Our catalogue sells machines to fabrication shops and training centres, which now ask for help with heavy handling and long weld seams.
We need a floor-standing six-axis industrial robot arm, run from a 400 V three-phase control cabinet that we buy separately.

1. Carry 30 kg at the tool face, with the load's centre 150 mm ahead of it and 180 mm off its axis.
2. Reach 2,033 mm from the turning axis of the base to the centre of the wrist, all round, with no dead sector.
3. Carry another 35 kg of the customer's equipment on a flat surface on the arm, behind the wrist.
4. Turn at 110°/s or more on the base, shoulder and elbow, and at 220°/s or more on the three wrist axes.
5. Return to a taught point within ±0.1 mm.
6. The tool face follows ISO 9409-1-100-6-M8. Supply a light dummy torch for teaching seam paths.
7. If control fails at full speed with full load, the base, shoulder and elbow must be stopped mechanically at the ends of their travel.
8. Stand within a circle of 1.05 m and weigh under 900 kg complete, since many customers' cranes lift one tonne. Customers set M20 bonded floor sockets to our drilling plan.
9. One power cable and one data cable plug in at the back.
10. The shops are dusty, at 5 to 40 °C. Gear oil must not reach the floor or the work. Oil must be changeable, and each axis's zero found again, without taking the arm apart.
11. We plan 1,000 a year. It is a mid-priced machine: cost matters, but after load, reach and reliability.
12. We machine bought castings and assemble. We cannot grind gear teeth or cut curved bevel teeth. Our milling machine takes nothing longer than a metre; a gantry router takes longer pieces, but only in light alloy.

---

## What the load asks of each joint

The worst case is the arm stretched out level. With estimated masses of 87 kg for the link arm, 96 kg for the forearm and 41 kg for the wrist, the shoulder holds 9.81 × (87×0.42 + 96×0.80 + 41×1.5 + 30×2.0 + 35×0.70) ≈ 2,550 N m. The elbow holds 9.81 × (41×0.65 + 30×1.15) ≈ 600 N m. At the wrist the load's centre is √(320² + 180²) = 367 mm from the wrist centre, so the load puts 108 N m on axes 4 and 5. Axis 6 holds 30×9.81×0.18 = 53 N m.

Reach fixes the links: 350 mm forward to the shoulder, 850 mm to the elbow, then 820 mm along and 145 mm up to the wrist centre. 350 + 850 + √(820² + 145²) = 2,033 mm.

## Choices that shape the arm

| Question | Chosen | Rejected, and why |
|---|---|---|
| Holding up the arm | 30 N m shoulder motor | A 20 N m motor gives 20×161×0.8 = 2,580 N m, with nothing to spare. A balancer would help it, but adds pivots to service |
| Wrist motors | Behind the elbow | Two 5 kg motors in the fork, 1 m further forward, add 100 N m at the elbow and need cables through axis 4 |
| Link arm | Hollow light-alloy casting | Iron weighs 2.6 times as much for the same walls, and at 1,134 mm the piece fits only the router |
| End of base travel | Stop that trails in a track | A fixed stop cannot allow a full turn |
| Wrist bevel gears | Straight teeth, lapped in pairs | Spiral or ground teeth are quieter, but cannot be made here |

## Motors and reducers against the load

Joint torque is taken as at most motor torque × ratio × 0.8, and no more than the reducer bears.

| Axis | Ratio | Holds, N m | Rated / peak, N m | Speed, °/s | Motor, rpm |
|---|---|---|---|---|---|
| 1 | 149 | – | 2,350 / 5,900 | 140 | 3,470 |
| 2 | 161 | 2,550 | 3,700 / 7,700 | 126 | 3,380 |
| 3 | 141 | 600 | 1,600 / 4,000 | 140 | 3,290 |
| 4 | 100 | 108 | 250 / 560 | 260 | 4,330 |
| 5 | 89 | 108 | 250 / 600 | 245 | 3,640 |
| 6 | 81 | 53 | 200 / 500 | 322 | 4,350 |

Axes 1 to 3 have motors for 3,600 rpm, and the wrist has motors for 4,500. Motor 6 also turns when axes 4 and 5 move, which brings it to 4,430 rpm.

The reducers are bought, with their own main bearings: cycloidal units, and a strain wave unit on axis 4. Twelve M16 screws hold the link arm to the shoulder: 12 × 90 kN × 0.066 m × 0.15 = 10.7 kN m of friction. Twelve M12 at the elbow give 6.5 kN m. Both exceed the peak torque, and diamond pins back them up.

## Three shafts through one forearm

Motor 4 drives the outer tube and motor 5 the middle one, each by a toothed belt. Motor 6 drives the inner shaft directly. The outer tube enters the axis 4 reducer. The other two end in mitre gears, and spur trains in the fork's cheeks carry the motion on to axes 5 and 6.

The 15 mm inner shaft would whirl at about 2,700 rpm over its free 824 mm. A needle bearing inside the middle tube cuts the span to 580 mm: 1.57 × 5,120 × 0.00375 / 0.58² = 90 Hz, or 5,400 rpm.

## Stopping a loaded arm

Steel blocks with polyurethane buffers end axes 1 to 3. On axis 1 the column's block pushes a loose stop 78° each way along a track. That allows 180 + 78 − 65 (block and buffer) − 6.6 (loose stop) ≈ 186.4°, just past the working ±185°.

Buffer volumes are 162, 102 and 50 cm³. At an assumed 13 J/cm³ they absorb 2.1, 1.3 and 0.64 kJ, against estimated hits of 1.9, 1.25 and 0.38 kJ.

Those hits count the motion alone, but a failed control can leave the motors driving. While the buffers give by half their length, even rated torque adds 2,350×0.48 = 1.1 kJ, 3,700×0.55 = 2.0 kJ and 1,600×0.18 = 0.29 kJ. That makes 3.0, 3.3 and 0.67 kJ. Gravity adds up to 0.1 kJ at the elbow and, as the stretched arm leans back, 2,550 × (cos 46.5° − cos 77.8°) ≈ 1.2 kJ at the shoulder, whose buffers are then too small even with the motor off. Longer buffers would not help against peak torque: they push back with 2.1/0.48 = 4.4, 1.3/0.55 = 2.4 and 0.64/0.18 = 3.6 kN m on average, while the motors push with 5.9, 7.7 and 4.0. Before release, limit switches that bypass the control must take the torque off axes 1 to 3 at the ends of travel, and the shoulder needs a stronger stop and buffers for the remaining 1.25 + 1.2 ≈ 2.5 kJ, which may cost it travel or speed above 110°/s. How is still to be worked out: at 13 J/cm³ that is about 190 cm³ a buffer, in a ring that travel, lug, block and buffers already fill. The switches still need places and wires: at full speed the buffers are met 10 to 12 ms past the working range, and the power inlet has one pin free.

## Holding it to the floor

With the arm upright, peak shoulder torque also pushes the shoulder sideways, 0.84 m above the floor. The arm's inertia acts about 1.2 m from the shoulder, so the push is 7.7/1.2 = 6.4 kN. With the weight ahead of axis 1, the base is tipped by 7.7 + 6.4×0.84 + 289×9.81×0.35/1,000 ≈ 14 kN m. Six M20 screws at 298 mm radius then see 2×14/(6×0.298) ≈ 16 kN each. They enter a 950 mm steel disc, which has its own six M20 anchors, each 60 mm from a foot screw. At 283 mm radius these pull 2×14/(6×0.283) ≈ 16.5 kN on each bonded socket. That the floor holds this isn't shown: socket, depth and concrete grade must be worked out for the drilling plan.

## Pieces

| Pieces | Material | Process | What it asks of the shape |
|---|---|---|---|
| Base, column | Ductile iron | Sand cast, milled | Walls of 12 to 13 mm, openings for cores |
| Link arm, forearm, neck, fork, tilting housing, elbow bell, pedestal, connector boxes | A356-T6 | Sand cast, machined | Draft; hardened washers under the large screws |
| Sleeve, nose, motor lantern, tool plates and bracket | 6061-T6 | Turned or milled | Steps open to the cutter |
| Gears | 16MnCr5 | Hobbed or milled, case hardened; wrist flanks lapped | Run-out for the cutter |
| Tubes, tube pulleys, bearing cartridges, flange, stops | C45; elbow stop 42CrMo4 | Turned or milled | Keyseats, circlip grooves |
| Inner shaft | Hardened shaft steel | Turned, ground | Ground bearing seats |
| Floor disc, cable mast, brackets | S235 | Laser cut | Flat, one bend at most |
| Covers, lids, top plate | 5052-H32 | Laser cut | Flat |
| Shims | Stainless steel 304 | Laser cut | Flat |
| Gaskets; buffers | NBR; TPU | Die cut; milled or sawn | Constant thickness |
| Cable liner | Acetal | Turned | Flared ends |
| Resolver board | FR4 | Etched, assembled | Flat, four screw holes |

At 1,000 a year patterns pay, and most other pieces need only programs and drill jigs. No iron or steel piece is longer than the disc's 950 mm, so the milling machine takes them all.

## Twelve cables, one turning axis

Each motor has a power and a resolver cable. The board behind the base reads all six resolvers, so one data cable leaves. The bundle rises through the hollow axis 1 reducer and stands 0.65 m on the axis: 185/0.65 = 285° of twist per metre, within the 360 of torsion-grade cable. Four cables then leave for motors 1 and 2, and the other eight follow the inner face of the link arm. No cable enters the wrist.

## Building and servicing

The column is bolted from below through the open base, so the disc comes last. The shoulder follows, then the link arm and the pre-built forearm. The wrist is built outward from the neck, so that a straight driver reaches each ring of screws.

Belts are reached through the forearm's side hatch. Oil plugs stay outside the covers, on pipes where needed. A dial gauge screws into a bush on axes 1, 2, 3 and 5 and finds a notch in the piece that turns past it. Axes 4 and 6 have two pits each, which a two-point gauge lines up: a bush in the neck would open into the oil room of axis 4, and let oil out unless the forearm was level.

## Check against the brief

| Need | Verdict |
|---|---|
| 30 kg and 35 kg | Static torque met on every axis; tilting load and life of the bought bearings to be tested |
| Reach, no dead sector | Met: 2,033 mm, 370° |
| Speed | Motor speeds allow 126°/s at the slowest main axis and 245°/s at the wrist. Under load to be tested: lifting everything at full reach and 110°/s takes 2,550×1.92/0.8 = 6.1 kW from a shoulder motor rated at 5.7 kW, so only in short swings |
| ±0.1 mm | To be tested. Tooth play in the axis 6 train alone gives (2×0.16/24 + 2×0.16/32)/81 × 180 ≈ 0.05 mm, 180 mm off the axis. The base's pinion gives 0.16/102/35 × 2,353 ≈ 0.11 mm at the stretched-out load. With the other axes' play that can fill the 0.2 mm band, so points must be approached from one side, or the teeth cut closer |
| Tool face, dummy torch | Met: six M8 on a 100 mm circle, 63 mm recess, 8 mm pin; torch drawn |
| Mechanical stops | Not met: the shoulder's buffers are too small in any case, and the others if a motor still drives. Before release, drop tests of the shoulder's new buffers and of the other two axes', since the base has barely a tenth to spare, and a trial of the limit switches at full speed |
| Circle, mass | Met: 950 of 1,050 mm, 778 of 900 kg |
| Bonded floor sockets | Six M20 places drawn; their hold in the floor must be worked out |
| Two cables | Met as drawn: one power inlet and one data socket at the back. The limit switches' wires must still find room in them |
| Dust and oil tightness, 5 to 40 °C | To be tested; the heat of the shoulder motor, which sits in the column's drum, must be worked out for 40 °C |
| Oil change, zero finding | Access met; repeatability of the zeros to be tested |
| Cost | Not costed |

These weak spots stay open:

- The straight mitre gears reach 11 m/s and will be loud. Handbooks keep such teeth to about 5 m/s, so their life must be worked out and their noise measured; failing that, spiral pairs must be bought.
- The pads of axis 5 hold a hit only up to about half speed. Above that, and on axes 4 and 6 altogether, software sets the limit, which a failed control may ignore. The brief asks for mechanical stops on axes 1 to 3 only.
- The buffers of axes 1 to 3 are renewed after a hit. On axes 1 and 2 the column or the link arm must come off for that; the buyer has to be asked whether this will do.

Two changes aren't in the model yet: it still has the shoulder's weaker stop and small buffers, and it lacks the limit switches on axes 1 to 3.

design.py (build123d, millimetres) builds the pieces and their assembly, and ends with product, the parts list, where each made piece names the folder of its shop programs. Part 1 of 5:

FILE: design.py
"""Six-axis industrial robot, 30 kg payload, 2033 mm reach, on its floor disc, with load platform and torch."""
import math
from collections import namedtuple
from functools import cache

from build123d import *


# ======== Kinds of machined feature ========
# side: the way the face looks; level: its coordinate; at: places on it, as (y, z), (x, z) or (x, y).
Holes = namedtuple("Holes", "side level at kind d depth head sink pitch", defaults=(0, 0, 0))  # kind: drill, blind, tap, ream, sunk or counterbored
Seat = namedtuple("Seat", "side level at steps cored lead_in", defaults=(0, True))  # steps: (diameter, depth); cored: the hole as cast
Pocket = namedtuple("Pocket", "side level rim depth")
Facing = namedtuple("Facing", "side level rim")
Groove = namedtuple("Groove", "side level rim")  # for an O-ring, whose middle follows the rim
Key = namedtuple("Key", "form width height length in_shaft in_hub")  # DIN 6885: form A has round ends, and form B square ones
Keyseat = namedtuple("Keyseat", "shaft key z")
# A rim is a list of circles (u, v, radius), anticlockwise, joined by tangents; a negative radius is a hollow corner.
# A turned profile is a list of (diameter, z); a third number rounds that corner.


def polar(radius, angle, centre=(0, 0)):
    return centre[0] + radius * math.cos(math.radians(angle)), centre[1] + radius * math.sin(math.radians(angle))


def ring(diameter, count, start=0, centre=(0, 0)):
    return [polar(diameter / 2, start + 360 * k / count, centre) for k in range(count)]


def grid(us, vs):
    return [(u, v) for u in us for v in vs]


def oblong(u0, u1, v0, v1, r):
    return [(u0 + r, v0 + r, r), (u1 - r, v0 + r, r), (u1 - r, v1 - r, r), (u0 + r, v1 - r, r)]


def square(side, r):
    return oblong(-side / 2, side / 2, -side / 2, side / 2, r)


def radial(radius, angle, z):
    """The plane that touches a cylinder about Z at that angle, with its x along the axis."""
    return Plane((*polar(radius, angle), z), (0, 0, 1), polar(1, angle))


# ======== General ========
# All A356 castings are solution treated, quenched and aged to T6 before they are machined: yield 180 MPa, and 280 MPa may bear under a washer
LEAD_IN = 0.5  # chamfer of bores, spigots and shaft ends
EDGE_BREAK = 0.4  # of the cut edges that a hand meets; small pieces are tumbled instead
SLIP = 0.04  # play of a spigot in its H7 seat
WIDE_SLIP = 0.1  # the same for the main reducers and the shoulder motor, whose wide seats are milled
TIGHT = 0.03  # interference of a press fit
BEARING_FIT, SEAT_FIT = 0.005, 0.004  # k5 shafts and K7 housings: they take 0.007 of the 0.011 to 0.025 of play that a small C3 bearing has
MITRE_FIT = 0.011  # k6, for the bearings of the overhung mitre gears, whose load is high and reverses
HUB_FIT = 0.008  # play of a ground h6 shaft in a keyed or pinned gear
OVERSIZE = 0.035  # of bought pins, plugs and seals as they sit
STOCK = 4  # machining stock on castings
DRAFT = math.tan(math.radians(1.2))
PITCH = {3: 0.5, 4: 0.7, 5: 0.8, 6: 1, 8: 1.25, 10: 1.5, 12: 1.75, 16: 2, 20: 2.5}
MAIN_KEY, WRIST_KEY = Key("A", 8, 7, 25, 4, 3.3), Key("A", 6, 6, 32, 3.5, 2.8)
GEAR_KEY, WHEEL_KEY = Key("B", 5, 5, 10, 3, 2.3), Key("B", 6, 6, 14, 3.5, 2.8)  # 66 and 48 MPa on the hardened hubs at peak torque
TUBE_KEY = Key("A", 6, 4, 16, 2.5, 1.6)  # low form, and smaller than a solid shaft's, to spare the tubes' walls; 56 MPa at peak torque
Circlip = namedtuple("Circlip", "thickness groove width back lug lug_w gap hole")  # groove and width: of its groove; back and lug: across the ring
CIRCLIPS = {12: Circlip(1, 11.5, 1.1, 1.8, 3.3, 3.4, 3.3, 1.7), 15: Circlip(1, 14.3, 1.1, 2.2, 3.6, 3.4, 3.3, 1.7),  # DIN 471, by shaft
            20: Circlip(1.2, 19, 1.3, 2.6, 4, 4, 3.6, 2), 25: Circlip(1.2, 23.9, 1.3, 3, 4.4, 4, 4.2, 2),
            40: Circlip(1.75, 37.5, 1.85, 4.4, 6, 5, 5.6, 2.5), 45: Circlip(1.75, 42.5, 1.85, 4.7, 6.7, 5, 5.6, 2.5)}
IDLER_CLIP = Circlip(1.2, 29.4, 1.3, 2.9, 4.8, 4.6, 5.4, 2)  # DIN 472, for a bore of 28
M10_WASHER, M12_WASHER, M16_WASHER = (10.5, 20, 0, 2), (13, 24, 0, 2.5), (17, 30, 0, 3)  # ISO 7089, hardened: under 10.9 screws they put 180 to 195 MPa on the light alloy
PLUG_D, PLUG_PITCH, PLUG_L, PLUG_COLLAR, PLUG_COLLAR_T, PLUG_KEY = 12, 1.5, 12, 17, 3, 6  # oil plugs DIN 908
PLUG_RING, PLUG_SPOT = (12.2, 16, 0, 1.5), 19  # each tightens on a copper ring DIN 7603
STOP_DOWEL = (12, 30)  # ISO 8734: diameter and length
PAIR_POSITION = 0.015  # of the holes for the elbow stop's two round dowels, which share one blow; each piece has both reamed in one set-up
# The links are centred by spigots and by the reducers' carriers, and only clocked by diamond pins: their lands face along the pitch circle, and their flats
# leave 0.1 of room along the radius
WRIST_DOWEL, FLANGE_PIN, COLUMN_DOWEL, LINK_DOWEL = (6, 20), (8, 18), (12, 30), (12, 40)
DIAMOND_PLAY, DIAMOND_LAND, DIAMOND_ANGLE = 0.02, 0.2, 60  # the land's width is a share of the diameter
DIAMOND_FIT = 0.02  # the p6 shank's interference, which keeps the pin from turning


def dowel_holes(side, level, at, pin=WRIST_DOWEL):
    return Holes(side, level, at, "ream", pin[0], pin[1] / 2 + 0.5)


def oil_ports(side, level, at, depth):
    return Holes(side, level, at, "tap", PLUG_D, depth, pitch=PLUG_PITCH)


def lip_seat(seal, side, level):
    return Seat(side, level, (0, 0), [seal[1:]])


def spot_faces(ports, sink):
    return Holes(ports.side, ports.level + int(ports.side[0] + "1") * sink, ports.at, "counterbored", 0, 0, PLUG_SPOT, sink)


# ======== Axes ========
DISC_D, DISC_T, DISC_EDGE = 950, 20, 8
SHOULDER_UP, SHOULDER_AHEAD = 815, 350
LINK_L, ELBOW_RISE, FOREARM_L, HAND_L = 850, 145, 820, 170
WRIST_ROLL = 4
RANGES = {1: (-185, 185), 2: (-45, 125), 3: (-210, 68), 4: (-350 + WRIST_ROLL, 350 + WRIST_ROLL), 5: (-119, 119), 6: (-350 - WRIST_ROLL, 350 - WRIST_ROLL)}

# ======== Servo motors: IEC 60072 flanges FF165, FF215 and FF100 ========
Motor = namedtuple("Motor", "flange flange_t circle hole spigot seal body stator_l brake brake_l length shaft shaft_l key key_z socket_z socket_x")
MAIN_MOTOR = Motor(flange=150, flange_t=14, circle=165, hole=11, spigot=130, seal=136, body=140, stator_l=130, brake=106, brake_l=104, length=250,
                   shaft=28, shaft_l=42, key=MAIN_KEY, key_z=25, socket_z=-195, socket_x=20)
SHOULDER_MOTOR = MAIN_MOTOR._replace(flange=194, circle=215, hole=14, spigot=180, seal=182, body=175)  # its body lies in the drum
WRIST_MOTOR = Motor(flange=90, flange_t=10, circle=100, hole=7, spigot=80, seal=None, body=90, stator_l=100, brake=86, brake_l=52, length=165,
                    shaft=19, shaft_l=50, key=WRIST_KEY, key_z=32, socket_z=-130, socket_x=16)
SOCKET_H = 14
POWER_SOCKET_D, RESOLVER_SOCKET_D = 23, 17
SEAL_CORD, TURN_SEAL_D, TUBE_SEAL_D, SHOULDER_SEAL_D, ELBOW_SEAL_D = 3, 315, 87, 238, 199  # O-rings
BOLT_SEAL_D, BOLT_SEAL_CORD = 18, 1.5

# ======== Stops ========
# A dowelled steel block with a buffer on each side is met 1.5 degrees past the range: by the trailing stop on axis 1, and by a lug of the link arm on
# axes 2 and 3. The buffers are polyurethane of 64 Shore D, which takes 13 J a cm3 at half its length. At top speed the loaded arm brings 1.9, 1.25 and
# 0.38 kJ by its motion alone, or 12, 12 and 8 J a cm3, which takes about 40 kN to stop. Gravity adds up to 1.2 kJ at the shoulder, whose buffers are too
# small for that, and a motor that still drives overloads the buffers of any of the three axes. The shoulder's stronger stop and larger buffers, and the
# limit switches that take the torque off, aren't modelled yet. After a hit the buffer is renewed
Stop = namedtuple("Stop", "radius half_angle height bolts dowels grip buffer_arc buffer_t")  # bolts and dowels: degrees from the block's middle
Lug = namedtuple("Lug", "radius angle half_angle width height")
STOP_W, STOP_BOLT, STRAP_W = 24, 12, 12
TURN_STOP = Stop(radius=240, half_angle=10, height=22, bolts=(-6.5, 6.5), dowels=(0,), grip=7, buffer_arc=55, buffer_t=20)  # 25 kN at peak torque
SHOULDER_STOP = Stop(radius=130, half_angle=18, height=43, bolts=(-12, 12), dowels=(0,), grip=25, buffer_arc=62.5, buffer_t=30)  # 59 kN
ELBOW_STOP = Stop(radius=114, half_angle=41, height=22, bolts=(-33.75, 33.75), dowels=(-11.25, 11.25), grip=9, buffer_arc=20.5, buffer_t=32)  # 35 kN
HORN_HALF_ANGLE, HORN_CORNER = 6, 5.5  # the elbow's block is a low foot with a horn, over which its buffer is keyed
SHOULDER_STOP_AT, ELBOW_STOP_AT = 222, -41
BUFFER_RELIEFS = Holes("+Z", TURN_STOP.buffer_t, [polar(TURN_STOP.radius - STOP_W / 2, 90 + way * TURN_STOP.half_angle) for way in (-1, 1)], "drill", 11, TURN_STOP.buffer_t)
SHOULDER_LUG = Lug(SHOULDER_STOP.radius, angle=2, half_angle=13, width=22, height=30)  # 76 MPa at its root at peak torque
ELBOW_LUG = Lug(ELBOW_STOP.radius, angle=68, half_angle=13, width=24, height=33)  # 70 MPa in a hit
TRAILING_W, TRAILING_ARC, TRAILING_H, TRAILING_TRAVEL, TRACK_DEPTH = 22, 4, 37.5, 78, 14
PAD_D, PAD_L = 22, 13  # buffers of axis 5


def stop_bolts(stop, angle=90):
    return [polar(stop.radius, angle + off) for off in stop.bolts]


def stop_dowels(stop, angle=90):
    return [polar(stop.radius, angle + off) for off in stop.dowels]


def stop_dowel_holes(stop):
    return dowel_holes("-Z", 0, stop_dowels(stop), STOP_DOWEL)._replace(d=STOP_DOWEL[0] - TIGHT)  # the dowels are pressed into the block, and are renewed with it


def stop_holes(stop):
    return Holes("+Z", stop.height, stop_bolts(stop), "counterbored", 13, stop.height, 20, stop.height - stop.grip)


# ======== Cable clamps ========
# DIN 3015-1
Clamp = namedtuple("Clamp", "bore width height screws sink")
TRUNK_CLAMP = Clamp(bore=33.7, width=71, height=58, screws=52, sink=9)  # group 5, for all cables
ARM_CLAMP = Clamp(bore=25.4, width=50, height=36, screws=33, sink=7)  # group 3, for those that go on to the forearm
CLAMPS = [TRUNK_CLAMP] * 2 + [ARM_CLAMP] * 4
CLAMP_L = 30
BASE_CLAMP_AT, SHELF_Z, SHELF_T = (-167, 0), 104, 12  # the shelf is as thick as the drum's wall, and freezes with it
LINK_CLAMPS = [((45, 235), 115), ((30, 470), 50)]  # place on the inner face, and the way the cables run there
FOREARM_CLAMP = ((158, -72), 265)
MAST_CLAMP_Z = 400
TAIL_CLAMP = ((0, 130), 30)


def clamp_screws(clamp, at=(0, 0), heading=0):
    return ring(clamp.screws, 2, heading + 90, at)


# ======== Base ========
BASE_H, DRUM_D, DRUM_WALL, COLLAR_D, COLLAR_Z = 457, 490, 12, 530, 404
FOOT_T, FOOT_REACH, FOOT_CORNER = 24, 298, 30
FOOT_CORNERS = (30, 150, 270)
FOOT_BOLTS = [polar(FOOT_REACH, turn + side * 22.5) for turn in FOOT_CORNERS for side in (-1, 1)]
ANCHORS = [polar(283, turn + side * 11) for turn in FOOT_CORNERS for side in (-1, 1)]  # each 60 from the foot bolt whose pull it takes
FOOT_RIM = [(*at, FOOT_CORNER) for at in FOOT_BOLTS]
FOOT_PIN_D, FOOT_PIN_R, FOOT_PIN_PLAY = 12, 215, 1.5
FOOT_PINS = ring(2 * FOOT_PIN_R, 2, FOOT_CORNERS[0])  # pressed into the disc; the base slips over their tips
FOOT_PIN = [(0, 2), (FOOT_PIN_D + TIGHT, 2), (FOOT_PIN_D + TIGHT, DISC_T - 2), (FOOT_PIN_D - SLIP, DISC_T - 1), (FOOT_PIN_D - SLIP, 34), (8, 42), (0, 42)]
FOOT_BOLT_SINK = 3.5  # so that the bolts take the whole thread of the disc
BOX_W, BOX_H, BOX_DEPTH, BOX_WALL, BOX_Y, BOX_Z, BOX_X = 146, 200, 74, 6, 252, 140, 75
BOX_PORT_D, BOX_PORT_V, HAND_HOLE = 64, -54, oblong(-42, 42, -88, 84, 20)
BOX_BOLTS = grid((-52, 52), (-60, 4))
BASE_SOLE = Facing("-Z", 0, FOOT_RIM)
BASE_TOP = Facing("+Z", BASE_H, [(0, 0, COLLAR_D / 2)])
BASE_PAD = Facing("+Y", BOX_Y, oblong(-150, 150, BOX_Z - 102, BOX_Z + 102, 10))
BASE_SEAT = Seat("+Z", BASE_H, (0, 0), [(506, 21), (442, 55), (370, 92)], 360)  # stop channel, reducer flange and spigot
BASE_CHANNEL_Z, BASE_SEAT_Z = (BASE_H - depth for _, depth in BASE_SEAT.steps[:2])
BASE_REDUCER_THREADS = Holes("+Z", BASE_SEAT_Z, ring(406, 16, 11.25), "tap", 12, 23)
BASE_FOOT_HOLES = Holes("+Z", FOOT_T, FOOT_BOLTS, "sunk", 22, FOOT_T, 40.4 + 2 * FOOT_BOLT_SINK)
BASE_KEY_HOLES = Holes("+Z", FOOT_T, ANCHORS, "drill", 16, FOOT_T)  # a key reaches the anchors through them while the robot stands
BASE_PIN_HOLE = Holes("-Z", 0, FOOT_PINS[1:], "ream", FOOT_PIN_D, FOOT_T)
BASE_PIN_SLOT = Pocket("-Z", 0, [(*polar(FOOT_PIN_R + way * FOOT_PIN_PLAY, FOOT_CORNERS[0]), FOOT_PIN_D / 2) for way in (-1, 1)], FOOT_T + 1)
DRAIN_Z, DRAIN_D, DRAIN_L, DRAIN_BORE = 348, 18, 75, 6
BASE_DRAIN_HOLE = Holes("+Y", DRUM_D / 2, [(0, DRAIN_Z)], "drill", 21, 34)
BASE_BOX_THREADS = Holes("+Y", BOX_Y, [(x + u, BOX_Z + v) for x in (-BOX_X, BOX_X) for u, v in BOX_BOLTS], "tap", 6, 12)
BASE_CLAMP_THREADS = Holes("-Z", SHELF_Z, clamp_screws(TRUNK_CLAMP, BASE_CLAMP_AT, 90), "tap", 6, SHELF_T)
BASE_EARTH_THREAD = Holes("-Z", SHELF_Z, [(-180, 40)], "tap", 6, SHELF_T)
DISC_THREADS = Holes("+Z", DISC_T, FOOT_BOLTS, "tap", 20, DISC_T)
DISC_PIN_HOLES = Holes("+Z", DISC_T, FOOT_PINS, "ream", FOOT_PIN_D, DISC_T)
DISC_ANCHOR_HOLES = Holes("+Z", DISC_T, ANCHORS, "sunk", 22, DISC_T, 42)  # for countersunk M20 screws in the site's bonded sockets

# ======== Axis 1 reducer ========
# Hollow, for the cables
TURN_CASE_FOOT, TURN_CASE_TOP = -80, 45
TURN_CASE = [(330.6, TURN_CASE_FOOT), (370 - WIDE_SLIP, TURN_CASE_FOOT), (370 - WIDE_SLIP, 0), (440, 0), (440, 25), (370, 25), (370, TURN_CASE_TOP), (330.6, TURN_CASE_TOP)]
TURN_CARRIER_D, TURN_CARRIER_TOP, TURN_CARRIER_FOOT, CABLE_BORE = 330, 63, -70, 80
TURN_LIP_SEAL = (TURN_CARRIER_D, 360, 15)  # one in each end of the case closes the oil room on the carrier
TURN_LIP_SEATS = [lip_seat(TURN_LIP_SEAL, "+Z", TURN_CASE_TOP), lip_seat(TURN_LIP_SEAL, "-Z", TURN_CASE_FOOT)]
TURN_RIM_BORE, TURN_RIM_FOOT = 300, TURN_CASE_FOOT - 3  # the carrier's rim reaches through the lower seal, which lies under the drain
TURN_CARRIER = [(CABLE_BORE, TURN_CARRIER_FOOT), (TURN_RIM_BORE, TURN_CARRIER_FOOT), (TURN_RIM_BORE, TURN_RIM_FOOT), (TURN_CARRIER_D - WIDE_SLIP, TURN_RIM_FOOT),
                (TURN_CARRIER_D - WIDE_SLIP, TURN_CARRIER_TOP), (CABLE_BORE, TURN_CARRIER_TOP)]
TURN_BEARING_D, TURN_BEARING_Z = 346, (5, 25)
TURN_BOLTS, TURN_DOWELS = ring(240, 9, 15), ring(280, 2, 165)
TURN_MODULE, TURN_PINION_Z, TURN_WHEEL_Z, TURN_UNIT_RATIO = 2, 24, 102, 35
TURN_MOTOR_ANGLE = 75
TURN_MOTOR_AT = polar(TURN_MODULE * (TURN_PINION_Z + TURN_WHEEL_Z) / 2, TURN_MOTOR_ANGLE)
TURN_CASE_HOLES = Holes("+Z", 25, BASE_REDUCER_THREADS.at, "drill", 13.5, 25)
TURN_CARRIER_HOLES = Holes("-Z", TURN_CARRIER_FOOT, TURN_BOLTS, "counterbored", 17.5, TURN_CARRIER_TOP - TURN_CARRIER_FOOT, 26, 14)
TURN_BOLT_SEATS = Holes("+Z", TURN_CARRIER_TOP, TURN_BOLTS, "counterbored", 0, 0, 21.5, 0.8 * BOLT_SEAL_CORD)  # O-rings keep the oil out of the bolt holes
TURN_DOWEL_HOLES = dowel_holes("+Z", TURN_CARRIER_TOP, TURN_DOWELS, COLUMN_DOWEL)
TURN_DRAIN = oil_ports("+Y", 184, [(0, DRAIN_Z - BASE_SEAT_Z)], 13)  # piped out through the base's rear wall
LINER_BORE, LINER_COLLAR, LINER_COLLAR_T, LINER_ENDS = 70, 84, 3, (-140, 44)  # z = 0 is the carrier's top
LINER = [(LINER_BORE + 5, LINER_ENDS[0]), (CABLE_BORE - 0.3, LINER_ENDS[0]), (CABLE_BORE - 0.3, 0), (LINER_COLLAR - 0.3, 0), (LINER_COLLAR - 0.3, LINER_COLLAR_T - 0.1),
         (CABLE_BORE - 0.3, LINER_COLLAR_T - 0.1), (CABLE_BORE - 0.3, LINER_ENDS[1]), (LINER_BORE + 5, LINER_ENDS[1]), (LINER_BORE, LINER_ENDS[1] - 8), (LINER_BORE, LINER_ENDS[0] + 8)]

# ======== Column ========
COLUMN_Z = DISC_T + BASE_H + 3
SKIRT_D, SKIRT_T, LUG_Y, LUG_D = 615, 24, 300, 270
SKIRT_TRUE_X, SOLE_STOCK = 160, 2.4  # body and skirt have draft from the middle plane, and the skirt has its size at this x
COLUMN_HALF, COLUMN_WALL, COLUMN_FLOOR, COLUMN_EDGE, SHOULDER_D = 135, 13, 42, 8, 316
SHOULDER = (-SHOULDER_AHEAD, DISC_T + SHOULDER_UP - COLUMN_Z)
COLUMN_RIM = [(*SHOULDER, SHOULDER_D / 2), (-166, 14, 10), (190, 14, 10), (-171, 349, -20)]
COLUMN_SLOPE = 39
MOTOR_X = 32  # faces of the axis 2 and 3 motors
TURN_MOTOR_Z = 46
MAST_T, MAST_W, MAST_FOOT, MAST_TOP = 8, 72, 168, 420
MAST_Y = -TRUNK_CLAMP.height / 2 - MAST_T
MAST_BOSS = oblong(-75, MAST_Y, MAST_FOOT, 228, 4)
COLUMN_SOLE = Facing("-Z", 0, [(0, 0, SKIRT_D / 2), (0, LUG_Y, LUG_D / 2)])
COLUMN_PILOT = Seat("-Z", 0, (0, 0), [(TURN_CARRIER_D, 5), (LINER_COLLAR, 5 + LINER_COLLAR_T), (CABLE_BORE, COLUMN_FLOOR + 1)], CABLE_BORE - 2 * STOCK)
COLUMN_THREADS = Holes("-Z", 5, TURN_BOLTS, "tap", 16, 25)
COLUMN_DOWEL_HOLES = dowel_holes("-Z", 5, TURN_DOWELS, COLUMN_DOWEL)
TURN_STOP_THREADS = Holes("-Z", 0, stop_bolts(TURN_STOP, 270), "tap", STOP_BOLT, 16)
TURN_STOP_DOWEL_HOLES = dowel_holes("-Z", 0, stop_dowels(TURN_STOP, 270), STOP_DOWEL)
TURN_MOTOR_PAD = Pocket("+Z", TURN_MOTOR_Z + STOCK, [(TURN_MOTOR_AT[0] + u, TURN_MOTOR_AT[1] + v, r) for u, v, r in square(162, 12)], STOCK)
TURN_MOTOR_SEAT = Seat("+Z", TURN_MOTOR_Z, TURN_MOTOR_AT, [(MAIN_MOTOR.spigot, 5), (58, TURN_MOTOR_Z - 4)])
TURN_MOTOR_THREADS = Holes("+Z", TURN_MOTOR_Z, ring(MAIN_MOTOR.circle, 4, 45, TURN_MOTOR_AT), "tap", 10, 19)
TURN_FILLER = oil_ports("+Z", COLUMN_FLOOR - 2, [(-80, 30)], COLUMN_FLOOR - 7)
TURN_FILLER_SPOT = spot_faces(TURN_FILLER, 2)
SHOULDER_SEAT = Seat("-X", -COLUMN_HALF, SHOULDER, [(286, 65), (236, 101)], 220)
SHOULDER_SEAT_X = SHOULDER_SEAT.steps[0][1] - COLUMN_HALF
SHOULDER_CASE_BOLTS = ring(2 * SHOULDER_STOP.radius, 15, SHOULDER_STOP_AT + 36)  # the last two pass through the stop
SHOULDER_THREADS = Holes("-X", SHOULDER_SEAT_X, [(SHOULDER[0] + y, SHOULDER[1] + z) for y, z in SHOULDER_CASE_BOLTS], "tap", 12, 26)
SHOULDER_MOTOR_SEAT = Seat("+X", MOTOR_X + STOCK, SHOULDER, [(260, STOCK), (SHOULDER_MOTOR.spigot, STOCK + 5)], 70)
SHOULDER_MOTOR_THREADS = Holes("+X", MOTOR_X, ring(SHOULDER_MOTOR.circle, 4, 45 - COLUMN_SLOPE, SHOULDER), "tap", 12, 19)
SHOULDER_OIL_PORTS = oil_ports("+X", MOTOR_X, ring(230, 2, 90 - COLUMN_SLOPE, SHOULDER), 28)
# For three M16 eye bolts, on which the folded robot hangs from a crane
LIFTING_THREADS = [Holes("+Z", SHOULDER[1] + SHOULDER_D / 2 + 2.5, [(18, SHOULDER[0])], "tap", 16, 28), Holes("+Z", SKIRT_T, grid((-170, 170), (230,)), "tap", 16, SKIRT_T)]
MAST_THREADS = Holes("+Y", MAST_Y, grid((-18, 18), (182, 212)), "tap", 8, 14)
MAST_HOLES = Holes("+Z", MAST_T, MAST_THREADS.at, "drill", 9, MAST_T)
MAST_CLAMP_THREADS = Holes("+Z", MAST_T, clamp_screws(TRUNK_CLAMP, (0, MAST_CLAMP_Z), 90), "tap", 6, MAST_T)
COLUMN_EARTH_THREAD = Holes("+Z", COLUMN_FLOOR, [(-80, 100)], "tap", 6, 13)

# ======== Axis 2 and 3 reducers ========
# z = 0 is the output face
Cycloid = namedtuple("Cycloid", "carrier crank_z dowel_circle case")
CARRIER_DOWEL_ANGLES = (60, 300)  # between the crank gears, where an anvil reaches the carrier's back
CRANK_MODULE, INPUT_Z, RING_PINS = 1.25, 18, 40
CARRIER_L, CRANK_GEAR_Z, CRANK_GEAR_W, CRANK_D, OUTPUT_CIRCLE = 90, -105, 12, 24, 132
SHOULDER_REDUCER = Cycloid(200, 72, 176, [(200.6, -10), (200.6, -91), (212, -91), (212, -107), (236 - WIDE_SLIP, -107), (236 - WIDE_SLIP, -73),
                                          (284, -73), (284, -51), (230, -51), (230, -10)])
ELBOW_REDUCER = Cycloid(165, 63, 140, [(165.6, -7), (165.6, -91), (187, -91), (187, -112), (198 - WIDE_SLIP, -112), (198 - WIDE_SLIP, -107),
                                       (238, -107), (238, -91), (198 - WIDE_SLIP, -91), (198 - WIDE_SLIP, -7)])
# A lip seal in the mouth of each case closes the oil room on the carrier
SHOULDER_LIP_SEAL, ELBOW_LIP_SEAL = (SHOULDER_REDUCER.carrier, 220, 10), (ELBOW_REDUCER.carrier, 190, 13)
SHOULDER_LIP_SEAT, ELBOW_LIP_SEAT = lip_seat(SHOULDER_LIP_SEAL, "+Z", SHOULDER_REDUCER.case[0][1]), lip_seat(ELBOW_LIP_SEAL, "+Z", ELBOW_REDUCER.case[0][1])
SHOULDER_OUTPUT_THREADS = Holes("+Z", 0, ring(OUTPUT_CIRCLE, 12, 15), "tap", 16, 25)
ELBOW_OUTPUT_THREADS = Holes("+Z", 0, ring(OUTPUT_CIRCLE, 12, 15), "tap", 12, 22)
# Input pinions: z = 0 is the motor's face
PINION_BORE = [(6.6, MAIN_MOTOR.shaft_l), (MAIN_MOTOR.shaft, MAIN_MOTOR.shaft_l), (MAIN_MOTOR.shaft, 12)]
ARM_PINION = [(42, 12), (42, 47), (CRANK_MODULE * (INPUT_Z + 2), 47), (CRANK_MODULE * (INPUT_Z + 2), 83), (6.6, 83), *PINION_BORE]
TURN_PINION = [(42, 12), (42, 52), (TURN_MODULE * (TURN_PINION_Z + 2), 52), (TURN_MODULE * (TURN_PINION_Z + 2), 73), (6.6, 73), *PINION_BORE]
ARM_PINION_TEETH, TURN_PINION_TEETH, PINION_KEYWAY = (68, 83), (52, 73), (12, 38)
ARM_PINION_NECK = (19, 48, ARM_PINION_TEETH[0])  # diameter, from, to: room for the hob to run out
MOTOR_SHAFT_THREAD = Holes("+Z", MAIN_MOTOR.shaft_l, [(0, 0)], "tap", 6, 16)

# ======== Link arm ========
LINK_X, LINK_WALL, LINK_FLOOR, LINK_EDGE = -138, 14, 16, 14
OUTPUT_X = LINK_X - 5
LINK_RIM = [(0, 0, 154), (173, 106, -46), (93, 751, -5), (0, LINK_L, 130), (-93, 751, -5), (-173, 106, -46)]
LINK_CROWN = [(-238, -160), (-306, 0), (-341, 140), (-364, 425), (-348, 710), (-314, LINK_L), (-254, 990)]  # (x, z) of the outer face
LINK_ENDS = [(0, 0), (0, LINK_L)]
LINK_RIBS = (290, 540)  # cross ribs
RECESS_D, RECESS_X, CAP_T, HUB_X, CAP_POST = 174, -262, 3, -184, 60
LINK_WINDOWS, WINDOW_D = [(-20, 160), (-15, 360), (0, 640)], 60  # the core's prints
LINK_PLUG_SEATS = [Seat("+X", LINK_X, at, [(WINDOW_D, LINK_FLOOR + 1)], WINDOW_D - 6) for at in LINK_WINDOWS]
LINK_PILOTS = [Seat("+X", LINK_X, at, [(unit.carrier, LINK_X - OUTPUT_X)], lead_in=False) for at, unit in zip(LINK_ENDS, (SHOULDER_REDUCER, ELBOW_REDUCER))]
HUB_LAND, HUB_LAND_X, BOSS_X = (100, 163), HUB_X + 3, RECESS_X + CAP_POST - 2  # a milled ring under the washers
LINK_DOWELS = [polar(unit.dowel_circle / 2, 180 - angle, end) for end, unit in zip(LINK_ENDS, (SHOULDER_REDUCER, ELBOW_REDUCER)) for angle in CARRIER_DOWEL_ANGLES]
LINK_DOWEL_HOLES = dowel_holes("+X", OUTPUT_X, LINK_DOWELS, LINK_DOWEL)
LINK_SHOULDER_HOLES = Holes("-X", HUB_LAND_X, ring(OUTPUT_CIRCLE, 12, 15), "drill", 17.5, OUTPUT_X - HUB_LAND_X)  # the well leaves 32 across for a bit on an extension
LINK_ELBOW_HOLES = Holes("-X", HUB_LAND_X, ring(OUTPUT_CIRCLE, 12, 15, LINK_ENDS[1]), "drill", 13.5, OUTPUT_X - HUB_LAND_X)
LINK_POST_SEATS = [Facing("-X", RECESS_X + CAP_POST, [(*end, 17)]) for end in LINK_ENDS]
LINK_POST_THREADS = Holes("-X", RECESS_X + CAP_POST, LINK_ENDS, "tap", 6, 12)
LINK_LUGS = list(zip(LINK_ENDS, (SHOULDER_LUG, ELBOW_LUG)))
LINK_EARTH_THREAD = Holes("+X", LINK_X, [(75, 370)], "tap", 6, LINK_FLOOR)
LINK_CLAMP_THREADS = Holes("+X", LINK_X, [at for place in LINK_CLAMPS for at in clamp_screws(ARM_CLAMP, *place)], "tap", 6, LINK_FLOOR)

# ======== Forearm ========
FOREARM_HALF, FOREARM_WALL, BELLY_R, FOREARM_TOP, FOREARM_REAR, FOREARM_FRONT = 80, 10, 170, 225, 214, -350
NECK_D, NECK_ROOT = 180, -272
FOREARM_RIM = [(0, 0, BELLY_R), (FOREARM_REAR - 2, -134, 6), (FOREARM_REAR - 2, FOREARM_TOP - 6, 6), (FOREARM_FRONT + 2, FOREARM_TOP - 6, 6), (FOREARM_FRONT + 2, 56, 6)]
FOREARM_ROOM = [(0, 0, BELLY_R - FOREARM_WALL), (192, -96, 12), (192, 199, 12), (-310, 203, 12), (-310, 58, 12)]
HATCH_RIM = [(0, 0, 124), (170, -84, 14), (170, 172, 14), (110, 172, 14)]
HATCH_LAND, HATCH_X, COVER_T = 20, FOREARM_HALF + 2, 3
GASKET_SHEET, GASKET_T = 1.5, 1.2  # as cut, and squeezed by a fifth
HATCH_SCREWS = [*(polar(134, a) for a in (150, 195, 240, 280)), (115, -119), (186, -102), (194, 44), (190, 186), (104, 195), (10, 151)]
WRIST_MOTOR_Z = {6: ELBOW_RISE, 5: ELBOW_RISE - 100, 4: ELBOW_RISE - 200}
ELBOW_SEAT_X, WEB_Y = -52, 160
PLATFORM_AT = (72, 155, FOREARM_TOP + 2)
FOREARM_HATCH = Facing("+X", HATCH_X, [(u, v, r + HATCH_LAND) for u, v, r in HATCH_RIM])
FOREARM_BACK = Facing("+Y", FOREARM_REAR, oblong(-FOREARM_HALF, FOREARM_HALF, -142, FOREARM_TOP + 2, 2))
FOREARM_NOSE = Facing("-Y", FOREARM_FRONT, oblong(-NECK_D / 2, NECK_D / 2, 44, ELBOW_RISE + NECK_D / 2, 2))
DECK_HALF, DECK_Y = 70, (-10, 204)
FOREARM_DECK = Facing("+Z", PLATFORM_AT[2], oblong(-DECK_HALF, DECK_HALF, *DECK_Y, 2))
ELBOW_LAND = Pocket("+X", ELBOW_SEAT_X + STOCK, [(0, 0, 121)], STOCK)
ELBOW_SEAT = Seat("+X", ELBOW_SEAT_X, (0, 0), [(198, ELBOW_SEAT_X + FOREARM_HALF + 1)], 190)
ELBOW_THREADS = Holes("+X", ELBOW_SEAT_X, ring(218, 16, ELBOW_STOP_AT + 22.5), "tap", 10, 20.5)
FOREARM_TOOLING_HOLES = Holes("-X", -FOREARM_HALF, ELBOW_THREADS.at[2::4], "drill", 8.5, ELBOW_SEAT_X + FOREARM_HALF)
ELBOW_STOP_THREADS = Holes("-X", -FOREARM_HALF, stop_bolts(ELBOW_STOP, ELBOW_STOP_AT), "tap", STOP_BOLT, ELBOW_SEAT_X + FOREARM_HALF)
ELBOW_STOP_DOWEL_HOLES = dowel_holes("-X", -FOREARM_HALF, stop_dowels(ELBOW_STOP, ELBOW_STOP_AT), STOP_DOWEL)
HATCH_THREADS = Holes("+X", HATCH_X, HATCH_SCREWS, "tap", 5, HATCH_X - FOREARM_HALF + FOREARM_WALL)
ROLL_MOTOR_POCKET = Pocket("+Y", FOREARM_REAR, oblong(-70, 70, WRIST_MOTOR_Z[4] - 50, WRIST_MOTOR_Z[4] + 50, 10), 12)  # brings motor 4's shaft right through its pulley
WRIST_MOTOR_Y = {6: FOREARM_REAR, 5: FOREARM_REAR, 4: FOREARM_REAR - ROLL_MOTOR_POCKET.depth}
WRIST_MOTOR_SEATS = [Seat("+Y", WRIST_MOTOR_Y[axis], (0, z), [(WRIST_MOTOR.spigot, 11)], 72) for axis, z in WRIST_MOTOR_Z.items()]
LANTERN_THREADS = Holes("+Y", FOREARM_REAR, ring(WRIST_MOTOR.circle, 4, 45, (0, WRIST_MOTOR_Z[6])), "tap", 6, FOREARM_WALL)
SLIDE_W, SLIDE_T, SLIDE_TRAVEL, SLIDE_SLOTS = 132, 8, 5, grid((-56, 56), (-34, 34))  # motors 4 and 5 slide on plates to tension their belts
SLIDE_THREADS = [Holes("+Y", WRIST_MOTOR_Y[axis], [(u, WRIST_MOTOR_Z[axis] + v) for u, v in SLIDE_SLOTS], "tap", 6, FOREARM_WALL) for axis in (4, 5)]
WASHER_T = 1.6  # ISO 7089, over the slots
SLIDE_MOTOR_THREADS = Holes("+Z", SLIDE_T, ring(WRIST_MOTOR.circle, 4, 45), "tap", 6, SLIDE_T)
WEB_FLOAT = 0.8  # the tubes are located at the wrist, so the web bearing slides in its seat as the forearm warms
WEB_SEAT = Seat("+Y", WEB_Y, (0, ELBOW_RISE), [(68 - SEAT_FIT, 12 + WEB_FLOAT), (60, 21)], 52)
FRONT_WALL, NECK_CIRCLE = 28, 114
NECK_PILOT = Seat("-Y", FOREARM_FRONT, (0, ELBOW_RISE), [(90, FRONT_WALL + STOCK)], 76)
FOREARM_NECK_THREADS = Holes("-Y", FOREARM_FRONT, ring(NECK_CIRCLE, 8, 22.5, (0, ELBOW_RISE)), "tap", 10, FRONT_WALL)
FOREARM_DOWEL_HOLES = dowel_holes("-Y", FOREARM_FRONT, ring(NECK_CIRCLE, 2, 90, (0, ELBOW_RISE)))
DECK_THREADS = Holes("+Z", PLATFORM_AT[2], grid((-40, 55), (40, 180)), "tap", 8, 16)
FOREARM_CLAMP_THREADS = Holes("-X", -FOREARM_HALF, clamp_screws(ARM_CLAMP, *FOREARM_CLAMP), "tap", 6, FOREARM_WALL)
TAIL_THREADS = Holes("+Y", FOREARM_REAR, [(-16, -126), (16, -126)], "tap", 6, 14)
FOREARM_EARTH_THREAD = Holes("+Y", FOREARM_REAR, [(58, -122)], "tap", 6, 14)
TAIL_T, TAIL_W, TAIL_L, TAIL_LEG, TAIL_Z = 6, 56, 166, 34, -103  # bracket of the last clamp
TAIL_HOLES = Holes("+Y", TAIL_T, [(x, z - TAIL_Z) for x, z in TAIL_THREADS.at], "drill", 6.6, TAIL_T)
TAIL_CLAMP_THREADS = Holes("-Z", -TAIL_T, clamp_screws(ARM_CLAMP, *TAIL_CLAMP), "tap", 6, TAIL_T)
BELL_X = ELBOW_SEAT_X + 16
BELL_L, BELL_FLANGE = MOTOR_X - BELL_X, 19
ELBOW_BELL = [(238, 0), (238, BELL_FLANGE), (194, BELL_FLANGE), (194, BELL_L), (MAIN_MOTOR.spigot, BELL_L), (MAIN_MOTOR.spigot, 36), (180, 6), (198, 6), (198, 0)]
BELL_HOLES = Holes("+Z", BELL_FLANGE, ELBOW_THREADS.at, "drill", 11, BELL_FLANGE)
BELL_THREADS = Holes("+Z", BELL_L, ring(MAIN_MOTOR.circle, 4, 45), "tap", 10, 19)
BELL_OIL_PORTS = oil_ports("+Z", BELL_L, ring(172, 2, 90), 15)  # filler and drain of axis 3, piped out through the hatch
BELL_OIL_WAYS = Holes("+Z", BELL_L, BELL_OIL_PORTS.at, "drill", 8.5, BELL_L - 6)

# ======== Load platform ========
PLATFORM_W, PLATFORM_L, PLATFORM_T, PEDESTAL_H, PEDESTAL_T = 300, 340, 20, 88, 10
PEDESTAL_BLOCKS, PEDESTAL_RIB, PEDESTAL_L = [(-142, -42), (43, 118)], (136, 146), 322
PLATFORM_RIM = oblong(-PLATFORM_W / 2, PLATFORM_W / 2, -PLATFORM_L / 2, PLATFORM_L / 2, 4)
PEDESTAL_SOLE, PEDESTAL_TOP = Facing("-Z", 0, PLATFORM_RIM), Facing("+Z", PEDESTAL_H, PLATFORM_RIM)
PEDESTAL_HOLES = Holes("+Z", PEDESTAL_T, [(x - PLATFORM_AT[0], y - PLATFORM_AT[1]) for x, y in DECK_THREADS.at], "counterbored", 9, PEDESTAL_T, 15, 2)
PEDESTAL_THREADS = Holes("+Z", PEDESTAL_H, grid([sum(block) / 2 for block in PEDESTAL_BLOCKS], (-149, 149)), "tap", 8, 17)
PLATFORM_HOLES = Holes("+Z", PLATFORM_T, PEDESTAL_THREADS.at, "sunk", 9, PLATFORM_T, 18)

# ======== Shafts and belts in the forearm ========
# z runs rearward from the front end
MITRE_MODULE, MITRE_Z, MITRE_FRONT, MITRE_BACK = 3, 16, 17, 28  # z = 0 is a mitre gear's apex
MITRE_R, HALF_TOOTH = MITRE_MODULE * MITRE_Z / 2, 180 / MITRE_Z
MITRE_TIP = (MITRE_R + MITRE_MODULE * math.sqrt(0.5), MITRE_R - MITRE_MODULE * math.sqrt(0.5))
MITRE_CONE = [(2 * MITRE_FRONT * MITRE_TIP[0] / MITRE_TIP[1], MITRE_FRONT), (2 * MITRE_TIP[0], MITRE_TIP[1]), (2 * (2 * MITRE_R - MITRE_BACK), MITRE_BACK)]
BACKLASH = 0.08
TILT_APEX, HAND_APEX = 184, 128  # behind the wrist centre
SPIGOT_SEAT, PINION_SEAT, IDLER_SEAT, CARTRIDGE_SEAT, TUBE_SEAT, QUILL_SEAT = (d - SEAT_FIT for d in (22, 24, 28, 32, 37, 52))  # of the bearings
# The tilt pinion is a quill on two bearings in the sleeve. A lip seal outside it and one inside it keep the fork's oil from the forearm.
QUILL_D, QUILL_BORE, QUILL_BEARINGS, QUILL_CLIP, QUILL_END = 40, 21, (38, 106), 115, 150
QUILL_SPACER = (QUILL_D + 0.1, 44, QUILL_BEARINGS[1] + 7, QUILL_CLIP)  # keeps the circlip's lugs off the bearing's outer ring
QUILL_CLIP_ROOM = 56  # the circlip opens to 52.6
QUILL_SEAL, QUILL_SEAL_Z, SHAFT_SEAL, SHAFT_SEAL_Z = (QUILL_D, 62, 7), 120, (15, 26, 7), 117
QUILL_SOCKET_D, QUILL_SOCKET_Z = 29, 125
TILT_PINION = [*MITRE_CONE[:2], (42, MITRE_BACK - 1), (42, QUILL_BEARINGS[0]), (QUILL_D + BEARING_FIT, QUILL_BEARINGS[0]), (QUILL_D + BEARING_FIT, QUILL_CLIP + 0.5),
               (QUILL_D - HUB_FIT, QUILL_CLIP + 1.5), (QUILL_D - HUB_FIT, QUILL_END), (QUILL_SOCKET_D, QUILL_END), (QUILL_SOCKET_D, QUILL_SOCKET_Z),
               (SHAFT_SEAL[1], QUILL_SOCKET_Z), (SHAFT_SEAL[1], SHAFT_SEAL_Z), (QUILL_BORE, SHAFT_SEAL_Z), (QUILL_BORE, MITRE_FRONT + 6),
               (PINION_SEAT, MITRE_FRONT + 6), (PINION_SEAT, MITRE_FRONT)]
HAND_PINION_BORE, HAND_PINION_END = 12, TILT_APEX - HAND_APEX + MITRE_FRONT
HAND_PINION = [*MITRE_CONE, (26, MITRE_BACK), (26, HAND_PINION_END - 3), (17, HAND_PINION_END - 3), (17, HAND_PINION_END),
               (HAND_PINION_BORE, HAND_PINION_END), (HAND_PINION_BORE, MITRE_FRONT)]
HAND_PINION_PIN = Holes("+X", 13, [(0, 40)], "ream", 4, 26)
SPIGOT_Y, SHIM_T = 99, 0.5  # the hand shaft's tip, behind the wrist centre; shims are chosen from 0.3 to 0.8 at assembly
ROLL_TUBE_Y, TILT_TUBE_Y, HAND_SHAFT_Y = (-438, 184), (TILT_APEX + QUILL_SOCKET_Z - FOREARM_L, 206), (SPIGOT_Y - FOREARM_L, 228)
ROLL_TUBE_L, TILT_TUBE_L, HAND_SHAFT_L = (rear - front for front, rear in (ROLL_TUBE_Y, TILT_TUBE_Y, HAND_SHAFT_Y))
ROLL_TUBE = [(45 - SLIP, 0), (45 - SLIP, 34), (48, 34), (48, ROLL_TUBE_L - 36), (45 + BEARING_FIT, ROLL_TUBE_L - 36), (45 + BEARING_FIT, ROLL_TUBE_L - 25),
             (45 - SLIP, ROLL_TUBE_L - 24), (45 - SLIP, ROLL_TUBE_L), (TUBE_SEAT, ROLL_TUBE_L), (TUBE_SEAT, ROLL_TUBE_L - 7), (34, ROLL_TUBE_L - 7), (34, 0)]
TILT_TUBE = [(QUILL_SOCKET_D + TIGHT, 0), (QUILL_SOCKET_D + TIGHT, 26), (30, 28), (30, TILT_TUBE_L - 29), (25 + BEARING_FIT, TILT_TUBE_L - 29),
             (25 + BEARING_FIT, TILT_TUBE_L - 23), (25 - SLIP, TILT_TUBE_L - 22), (25 - SLIP, TILT_TUBE_L), (17, TILT_TUBE_L), (17, 0)]
STEADY_SEAT, STEADY_L = Holes("-Z", 0, [(0, 0)], "ream", QUILL_BORE, 155), 16  # of a needle bearing, which leaves 580 of the hand shaft free: it would whirl at 5400 rpm
ROLL_TUBE_KEYS = [Keyseat(45, TUBE_KEY, 15), Keyseat(45, TUBE_KEY, ROLL_TUBE_L - 14)]
TILT_TUBE_KEYS = [Keyseat(QUILL_SOCKET_D, TUBE_KEY, 13), Keyseat(25, TUBE_KEY, TILT_TUBE_L - 13)]
TUBE_CLIP = 4  # from a tube's rear end to its pulley
# The hand pinion lies between two bearings. The one in the quill is shut in between its hub and the shaft's shoulder; the one in the fork stops it forward.
HAND_SHOULDER = TILT_APEX + MITRE_FRONT + 6 - SPIGOT_Y
HAND_SHAFT = [(0, 0), (10 + BEARING_FIT, 0), (10 + BEARING_FIT, 6 + SHIM_T), (HAND_PINION_BORE - HUB_FIT, 6 + SHIM_T), (HAND_PINION_BORE - HUB_FIT, HAND_SHOULDER - 6),
              (HAND_PINION_BORE + BEARING_FIT, HAND_SHOULDER - 5.5), (HAND_PINION_BORE + BEARING_FIT, HAND_SHOULDER), (15, HAND_SHOULDER), (15, HAND_SHAFT_L), (0, HAND_SHAFT_L)]
HAND_SHAFT_PINS = Holes("+X", 7.5, [(0, HAND_APEX + HAND_PINION_PIN.at[0][1] - SPIGOT_Y), (0, HAND_SHAFT_L - 10)], "ream", 4, 15)
CENTRE_DEPTH = 2.6  # of the 60 degree centre hole in its tip
COUPLING_L = 48
COUPLING = [(32, 0), (32, COUPLING_L), (WRIST_MOTOR.shaft, COUPLING_L), (WRIST_MOTOR.shaft, 20), (15, 20), (15, 0)]
COUPLING_PIN = Holes("-Y", -16, [(0, 10)], "ream", 4, 32)
LANTERN_L = 66
LANTERN_SEAT = Seat("+Z", LANTERN_L, (0, 0), [(WRIST_MOTOR.spigot, 5), (68, LANTERN_L + 4)])
LANTERN_HOLES = Holes("+Z", LANTERN_L, ring(WRIST_MOTOR.circle, 4, 45), "drill", 9, LANTERN_L)
BELT_PITCH, BELT_W, BELT_BACK, BELT_LAND, PULLEY_Z, PULLEY_W = 5, 15, 1.17, 0.57, 40, 17  # HTD 5M
PULLEY_R = PULLEY_Z * BELT_PITCH / (2 * math.pi)
PULLEY_D, GROOVE_R, GROOVE_DEPTH, GROOVE_TIP_R, GROOVE_FLARE = 62.5, 1.56, 2.16, 0.48, 7
TOOTH_R, TOOTH_H, TOOTH_FILLET, TOOTH_BASE = 1.49, 2.06, 0.43, 4  # of the belts
PULLEY_MIDDLE, PULLEY_HUB, SET_SCREW_L = 18, 40, 8  # of the motors' pulleys
PULLEY_SET_THREADS = [Holes(side, PULLEY_HUB / 2, [(0, 4)], "tap", 5, 11) for side in ("+Y", "+X")]  # one screw bears on the shaft, and one on the key
ROLL_PULLEY = [(51, 0), (51, 3), (PULLEY_D, 3), (PULLEY_D, 3 + PULLEY_W), (45, 3 + PULLEY_W), (45, 0)]
TILT_PULLEY = [(32, 0), (32, 1), (PULLEY_D, 1), (PULLEY_D, 1 + PULLEY_W), (25, 1 + PULLEY_W), (25, 0)]
BELT_Y = {4: ROLL_TUBE_Y[1] - TUBE_CLIP - PULLEY_W / 2, 5: TILT_TUBE_Y[1] - TUBE_CLIP - PULLEY_W / 2}

# ======== Neck and axis 4 ========
# z runs forward
NECK_L, NECK_FLOOR, NECK_EDGE, ROLL_SEAT_Z, ROLL_OUTPUT_Z = 150, 26, 4, 102, 126
NECK_SEAL, NECK_SEAL_Z = (150, 170, 12), 136

NECK = [(90 - SLIP, -5), (90 - SLIP, 0), (NECK_D, 0), (NECK_D, NECK_L, NECK_EDGE), (NECK_SEAL[1] + 1, NECK_L), (NECK_SEAL[1], NECK_L - 2),
        (NECK_SEAL[1], NECK_SEAL_Z), (167, NECK_SEAL_Z), (167, ROLL_SEAT_Z), (136, ROLL_SEAT_Z), (136, NECK_FLOOR), (70, NECK_FLOOR), (70, -5)]
NECK_HOLES = Holes("+Z", NECK_FLOOR, ring(NECK_CIRCLE, 8, 22.5), "drill", 11, NECK_FLOOR)  # its screws are driven through the open front, before the reducer goes in
NECK_DOWEL_HOLES = dowel_holes("-Z", 0, ring(NECK_CIRCLE, 2, 90))
ROLL_THREADS = Holes("+Z", ROLL_SEAT_Z, ring(151, 12), "tap", 6, 15)
ROLL_FILLER = oil_ports("+Y", NECK_D / 2 - 0.6, [(0, 128)], 7)  # the reducer runs in oil; it drains here too, with the arm swung over
ROLL_FILLER_SPOT = spot_faces(ROLL_FILLER, NECK_D / 2 - ROLL_FILLER.level)
ROLL_INPUT_SEAL, ROLL_OUTPUT_SEAL = (60, 80, 8), (40, 52, 7)  # both run on the reducer's hollow input shaft
ROLL_CAM_D, ROLL_CAM_W = 72, 10  # the eccentrics and their bearings, which hold that shaft endwise
ROLL_CASE = [(60.6, -28), (ROLL_INPUT_SEAL[1], -28), (ROLL_INPUT_SEAL[1], -36), (136 - SLIP, -36), (136 - SLIP, 0), (166, 0), (166, 12), (136, 12), (136, 20),
             (116.6, 20), (116.6, 0), (60.6, 0)]
ROLL_OUTPUT_THREADS = Holes("+Z", ROLL_OUTPUT_Z - ROLL_SEAT_Z, ring(88, 8, 22.5), "tap", 8, 16)
FORK_REAR = 236
SLEEVE_L = FOREARM_L + FOREARM_FRONT - ROLL_OUTPUT_Z - FORK_REAR
SLEEVE_APEX = SLEEVE_L + FORK_REAR - TILT_APEX  # the tilt pinion's
SLEEVE_BORE = [(QUILL_SEAT, QUILL_BEARINGS[0]), (QUILL_SEAT, QUILL_BEARINGS[0] + 7), (49, QUILL_BEARINGS[0] + 7), (49, QUILL_BEARINGS[1]), (QUILL_SEAT, QUILL_BEARINGS[1]),
               (QUILL_SEAT, QUILL_BEARINGS[1] + 7), (QUILL_CLIP_ROOM, QUILL_BEARINGS[1] + 7), (QUILL_CLIP_ROOM, QUILL_SEAL_Z), (QUILL_SEAL[1], QUILL_SEAL_Z)]
SLEEVE = [(NECK_SEAL[0], -3), (NECK_SEAL[0], SLEEVE_L - 59), (128, SLEEVE_L), (60 - SLIP, SLEEVE_L), (60 - SLIP, SLEEVE_APEX - QUILL_BEARINGS[0]),
          *((d, SLEEVE_APEX - z) for d, z in SLEEVE_BORE), (QUILL_SEAL[1], 2), (QUILL_SEAL[1] + 1, 0), (116, 0), (116, -3)]
FORK_BOLTS, FORK_DOWELS = ring(106, 4, 45), ring(106, 2, 90)
SLEEVE_HOLES = Holes("+Z", SLEEVE_L, ROLL_OUTPUT_THREADS.at, "counterbored", 9, SLEEVE_L, 15, SLEEVE_L - 46)
SLEEVE_THREADS = Holes("+Z", SLEEVE_L, FORK_BOLTS, "tap", 10, 23)
SLEEVE_DOWEL_HOLES = dowel_holes("+Z", SLEEVE_L, FORK_DOWELS)

# ======== Fork ========
# About the wrist centre
FORK_GAP, NEAR_X, FAR_X = 55, -88, 110
NEAR_CHEEK = [(0, 0, 60), (112, -66, -6), (126, -58, 8), (202, -56, 10), (202, 56, 10), (126, 58, 8), (112, 66, -6)]
FAR_CHEEK = [(0, 0, 76), (222, -48, 12), (222, 48, 12)]
FAR_WAIST, WAIST_X = [FAR_CHEEK[0], (60, -90, -30), *FAR_CHEEK[1:], (60, 90, -30)], 72  # up to this x the cheek gives way to the nose
GAUGE_EAR = [(-82.5, 0, 8.5), (-68, 0, 16)]
FORK_BLOCK = [(98, 0, 10), (132, -56, 10), (FORK_REAR - 2, -60, 6), (FORK_REAR - 2, 60, 6), (132, 56, 10)]
SPUR_MODULE, SPUR_W, SMALL_Z, TILT_IDLER_Z, TILT_WHEEL_Z = 2, 10, 32, 48, 56
HAND_IDLER_Y, TILT_IDLER_Y = SPUR_MODULE * SMALL_Z, SPUR_MODULE * (TILT_IDLER_Z + TILT_WHEEL_Z) / 2
SHORT_REACH, LONG_REACH = 65, 91  # from a mitre gear's apex to the seat of its cartridge
CARTRIDGE_D, CARTRIDGE_FLANGE, CARTRIDGE_T, CARTRIDGE_FRONT, CARTRIDGE_CIRCLE = 55, 80, 4, 30, 68
CARTRIDGE_JOURNAL = CARTRIDGE_D - 0.02
TILT_SEAT_X, TILT_OUTPUT_X = 67, 43
# Each cover is screwed down metal to metal, and its O-ring is squeezed by a quarter in a groove
NEAR_COVER_T, FAR_COVER_T, COVER_CORD, COVER_GROOVE_W, COVER_GROOVE_DEPTH = 4, 5, 2, 2.7, 1.5
NEAR_RECESS = Pocket("-X", NEAR_X, [(0, 0, 54), (HAND_APEX, 0, 54)], NEAR_COVER_T)
NEAR_ROOM = Pocket("-X", NEAR_X + NEAR_RECESS.depth, [(0, 0, 41), (HAND_APEX, 0, 41)], -SHORT_REACH - NEAR_X - NEAR_RECESS.depth)
NEAR_GROOVE = Groove("-X", NEAR_ROOM.level, [(0, 0, 43.5), (HAND_APEX, 0, 43.5)])
FAR_GROOVE = Groove("+X", FAR_X, [(0, 0, 66.5), (TILT_APEX, 0, 45)])
NEAR_SEATS = [Seat("-X", -SHORT_REACH, (0, 0), [(CARTRIDGE_D, 11)], 46), Seat("-X", -SHORT_REACH, (HAND_APEX, 0), [(CARTRIDGE_D, 49)], 46)]
FAR_FACE = Facing("+X", FAR_X, [(u, v, r + STOCK) for u, v, r in FAR_CHEEK])
FAR_ROOM = Pocket("+X", FAR_X, [(0, 0, 52), (TILT_IDLER_Y, -1, 50.5), (TILT_APEX, 0, 42), (TILT_IDLER_Y, 1, 50.5)], FAR_X - LONG_REACH)
FAR_SEATS = [Seat("+X", FAR_X, (0, 0), [(127, FAR_X - TILT_SEAT_X), (103, FAR_X - FORK_GAP + 1)], 94), Seat("+X", LONG_REACH, (TILT_APEX, 0), [(CARTRIDGE_D, 80)], 46)]
FORK_BACK = Facing("+Y", FORK_REAR, oblong(-70, FAR_X, -68, 68, 2))
FORK_BORE = Seat("+Y", FORK_REAR, (0, 0), [(60, 96)], 50)
FORK_SPIGOT_SEAT = Seat("+Y", SPIGOT_Y + 12, (0, 0), [(SPIGOT_SEAT, 12), (19, 13.5)], lead_in=False)
FORK_DOWEL_HOLES = dowel_holes("+Y", FORK_REAR, FORK_DOWELS)
FORK_HOLES = Holes("-Y", 98, FORK_BOLTS, "counterbored", 11, FORK_REAR - 98, 21, 18)
NEAR_CARTRIDGE_THREADS = Holes("-X", -SHORT_REACH, [at for seat in NEAR_SEATS for at in ring(CARTRIDGE_CIRCLE, 4, 45, seat.at)], "tap", 4, 10)
FAR_CARTRIDGE_THREADS = Holes("+X", LONG_REACH, ring(CARTRIDGE_CIRCLE, 4, 45, (TILT_APEX, 0)), "tap", 4, 10)
NEAR_PIN_HOLE = Holes("-X", -SHORT_REACH, [(HAND_IDLER_Y, 0)], "ream", 12, 10)
FAR_PIN_HOLE = Holes("+X", LONG_REACH, [(TILT_IDLER_Y, 0)], "ream", 12, 11)
TILT_THREADS = Holes("+X", TILT_SEAT_X, ring(115, 12, 15), "tap", 5, TILT_SEAT_X - FORK_GAP)
NEAR_SCREW_R, FAR_SCREW_R = 48, (71, 64, 57, 50)
NEAR_COVER_THREADS = Holes("-X", NEAR_ROOM.level, [polar(NEAR_SCREW_R, way * angle, (HAND_APEX * k / 2, 0)) for k, angle in enumerate((125, 90, 55)) for way in (-1, 1)], "tap", 4, 10)
NEAR_COVER_HOLES = Holes("+Z", NEAR_COVER_T, NEAR_COVER_THREADS.at, "sunk", 4.5, NEAR_COVER_T, 9)
FAR_COVER_THREADS = Holes("+X", FAR_X, [*(polar(FAR_SCREW_R[0], angle) for angle in (132, 180, 228)), *(polar(FAR_SCREW_R[-1], way * 30, (TILT_APEX, 0)) for way in (-1, 1)),
                                        *(polar(r, way * 83, (TILT_APEX * k / 3, 0)) for k, r in enumerate(FAR_SCREW_R) for way in (-1, 1))], "tap", 4, 13)  # 61 apart at most
FAR_COVER_HOLES = Holes("+Z", FAR_COVER_T, FAR_COVER_THREADS.at, "drill", 4.5, FAR_COVER_T)
FORK_OIL_PORTS = [oil_ports(side, level, [(0, 160)], 32) for side, level in (("+Z", 61), ("-Z", -61))]  # filler and drain
FORK_OIL_SPOTS = [spot_faces(port, 6) for port in FORK_OIL_PORTS]
# The pads stand on the block's slanted faces, where the nose meets them squarely 1.5 degrees past the range; both cheeks are relieved for their stroke
BLOCK_POINT, BLOCK_CORNER = FORK_BLOCK[0], FORK_BLOCK[-1]
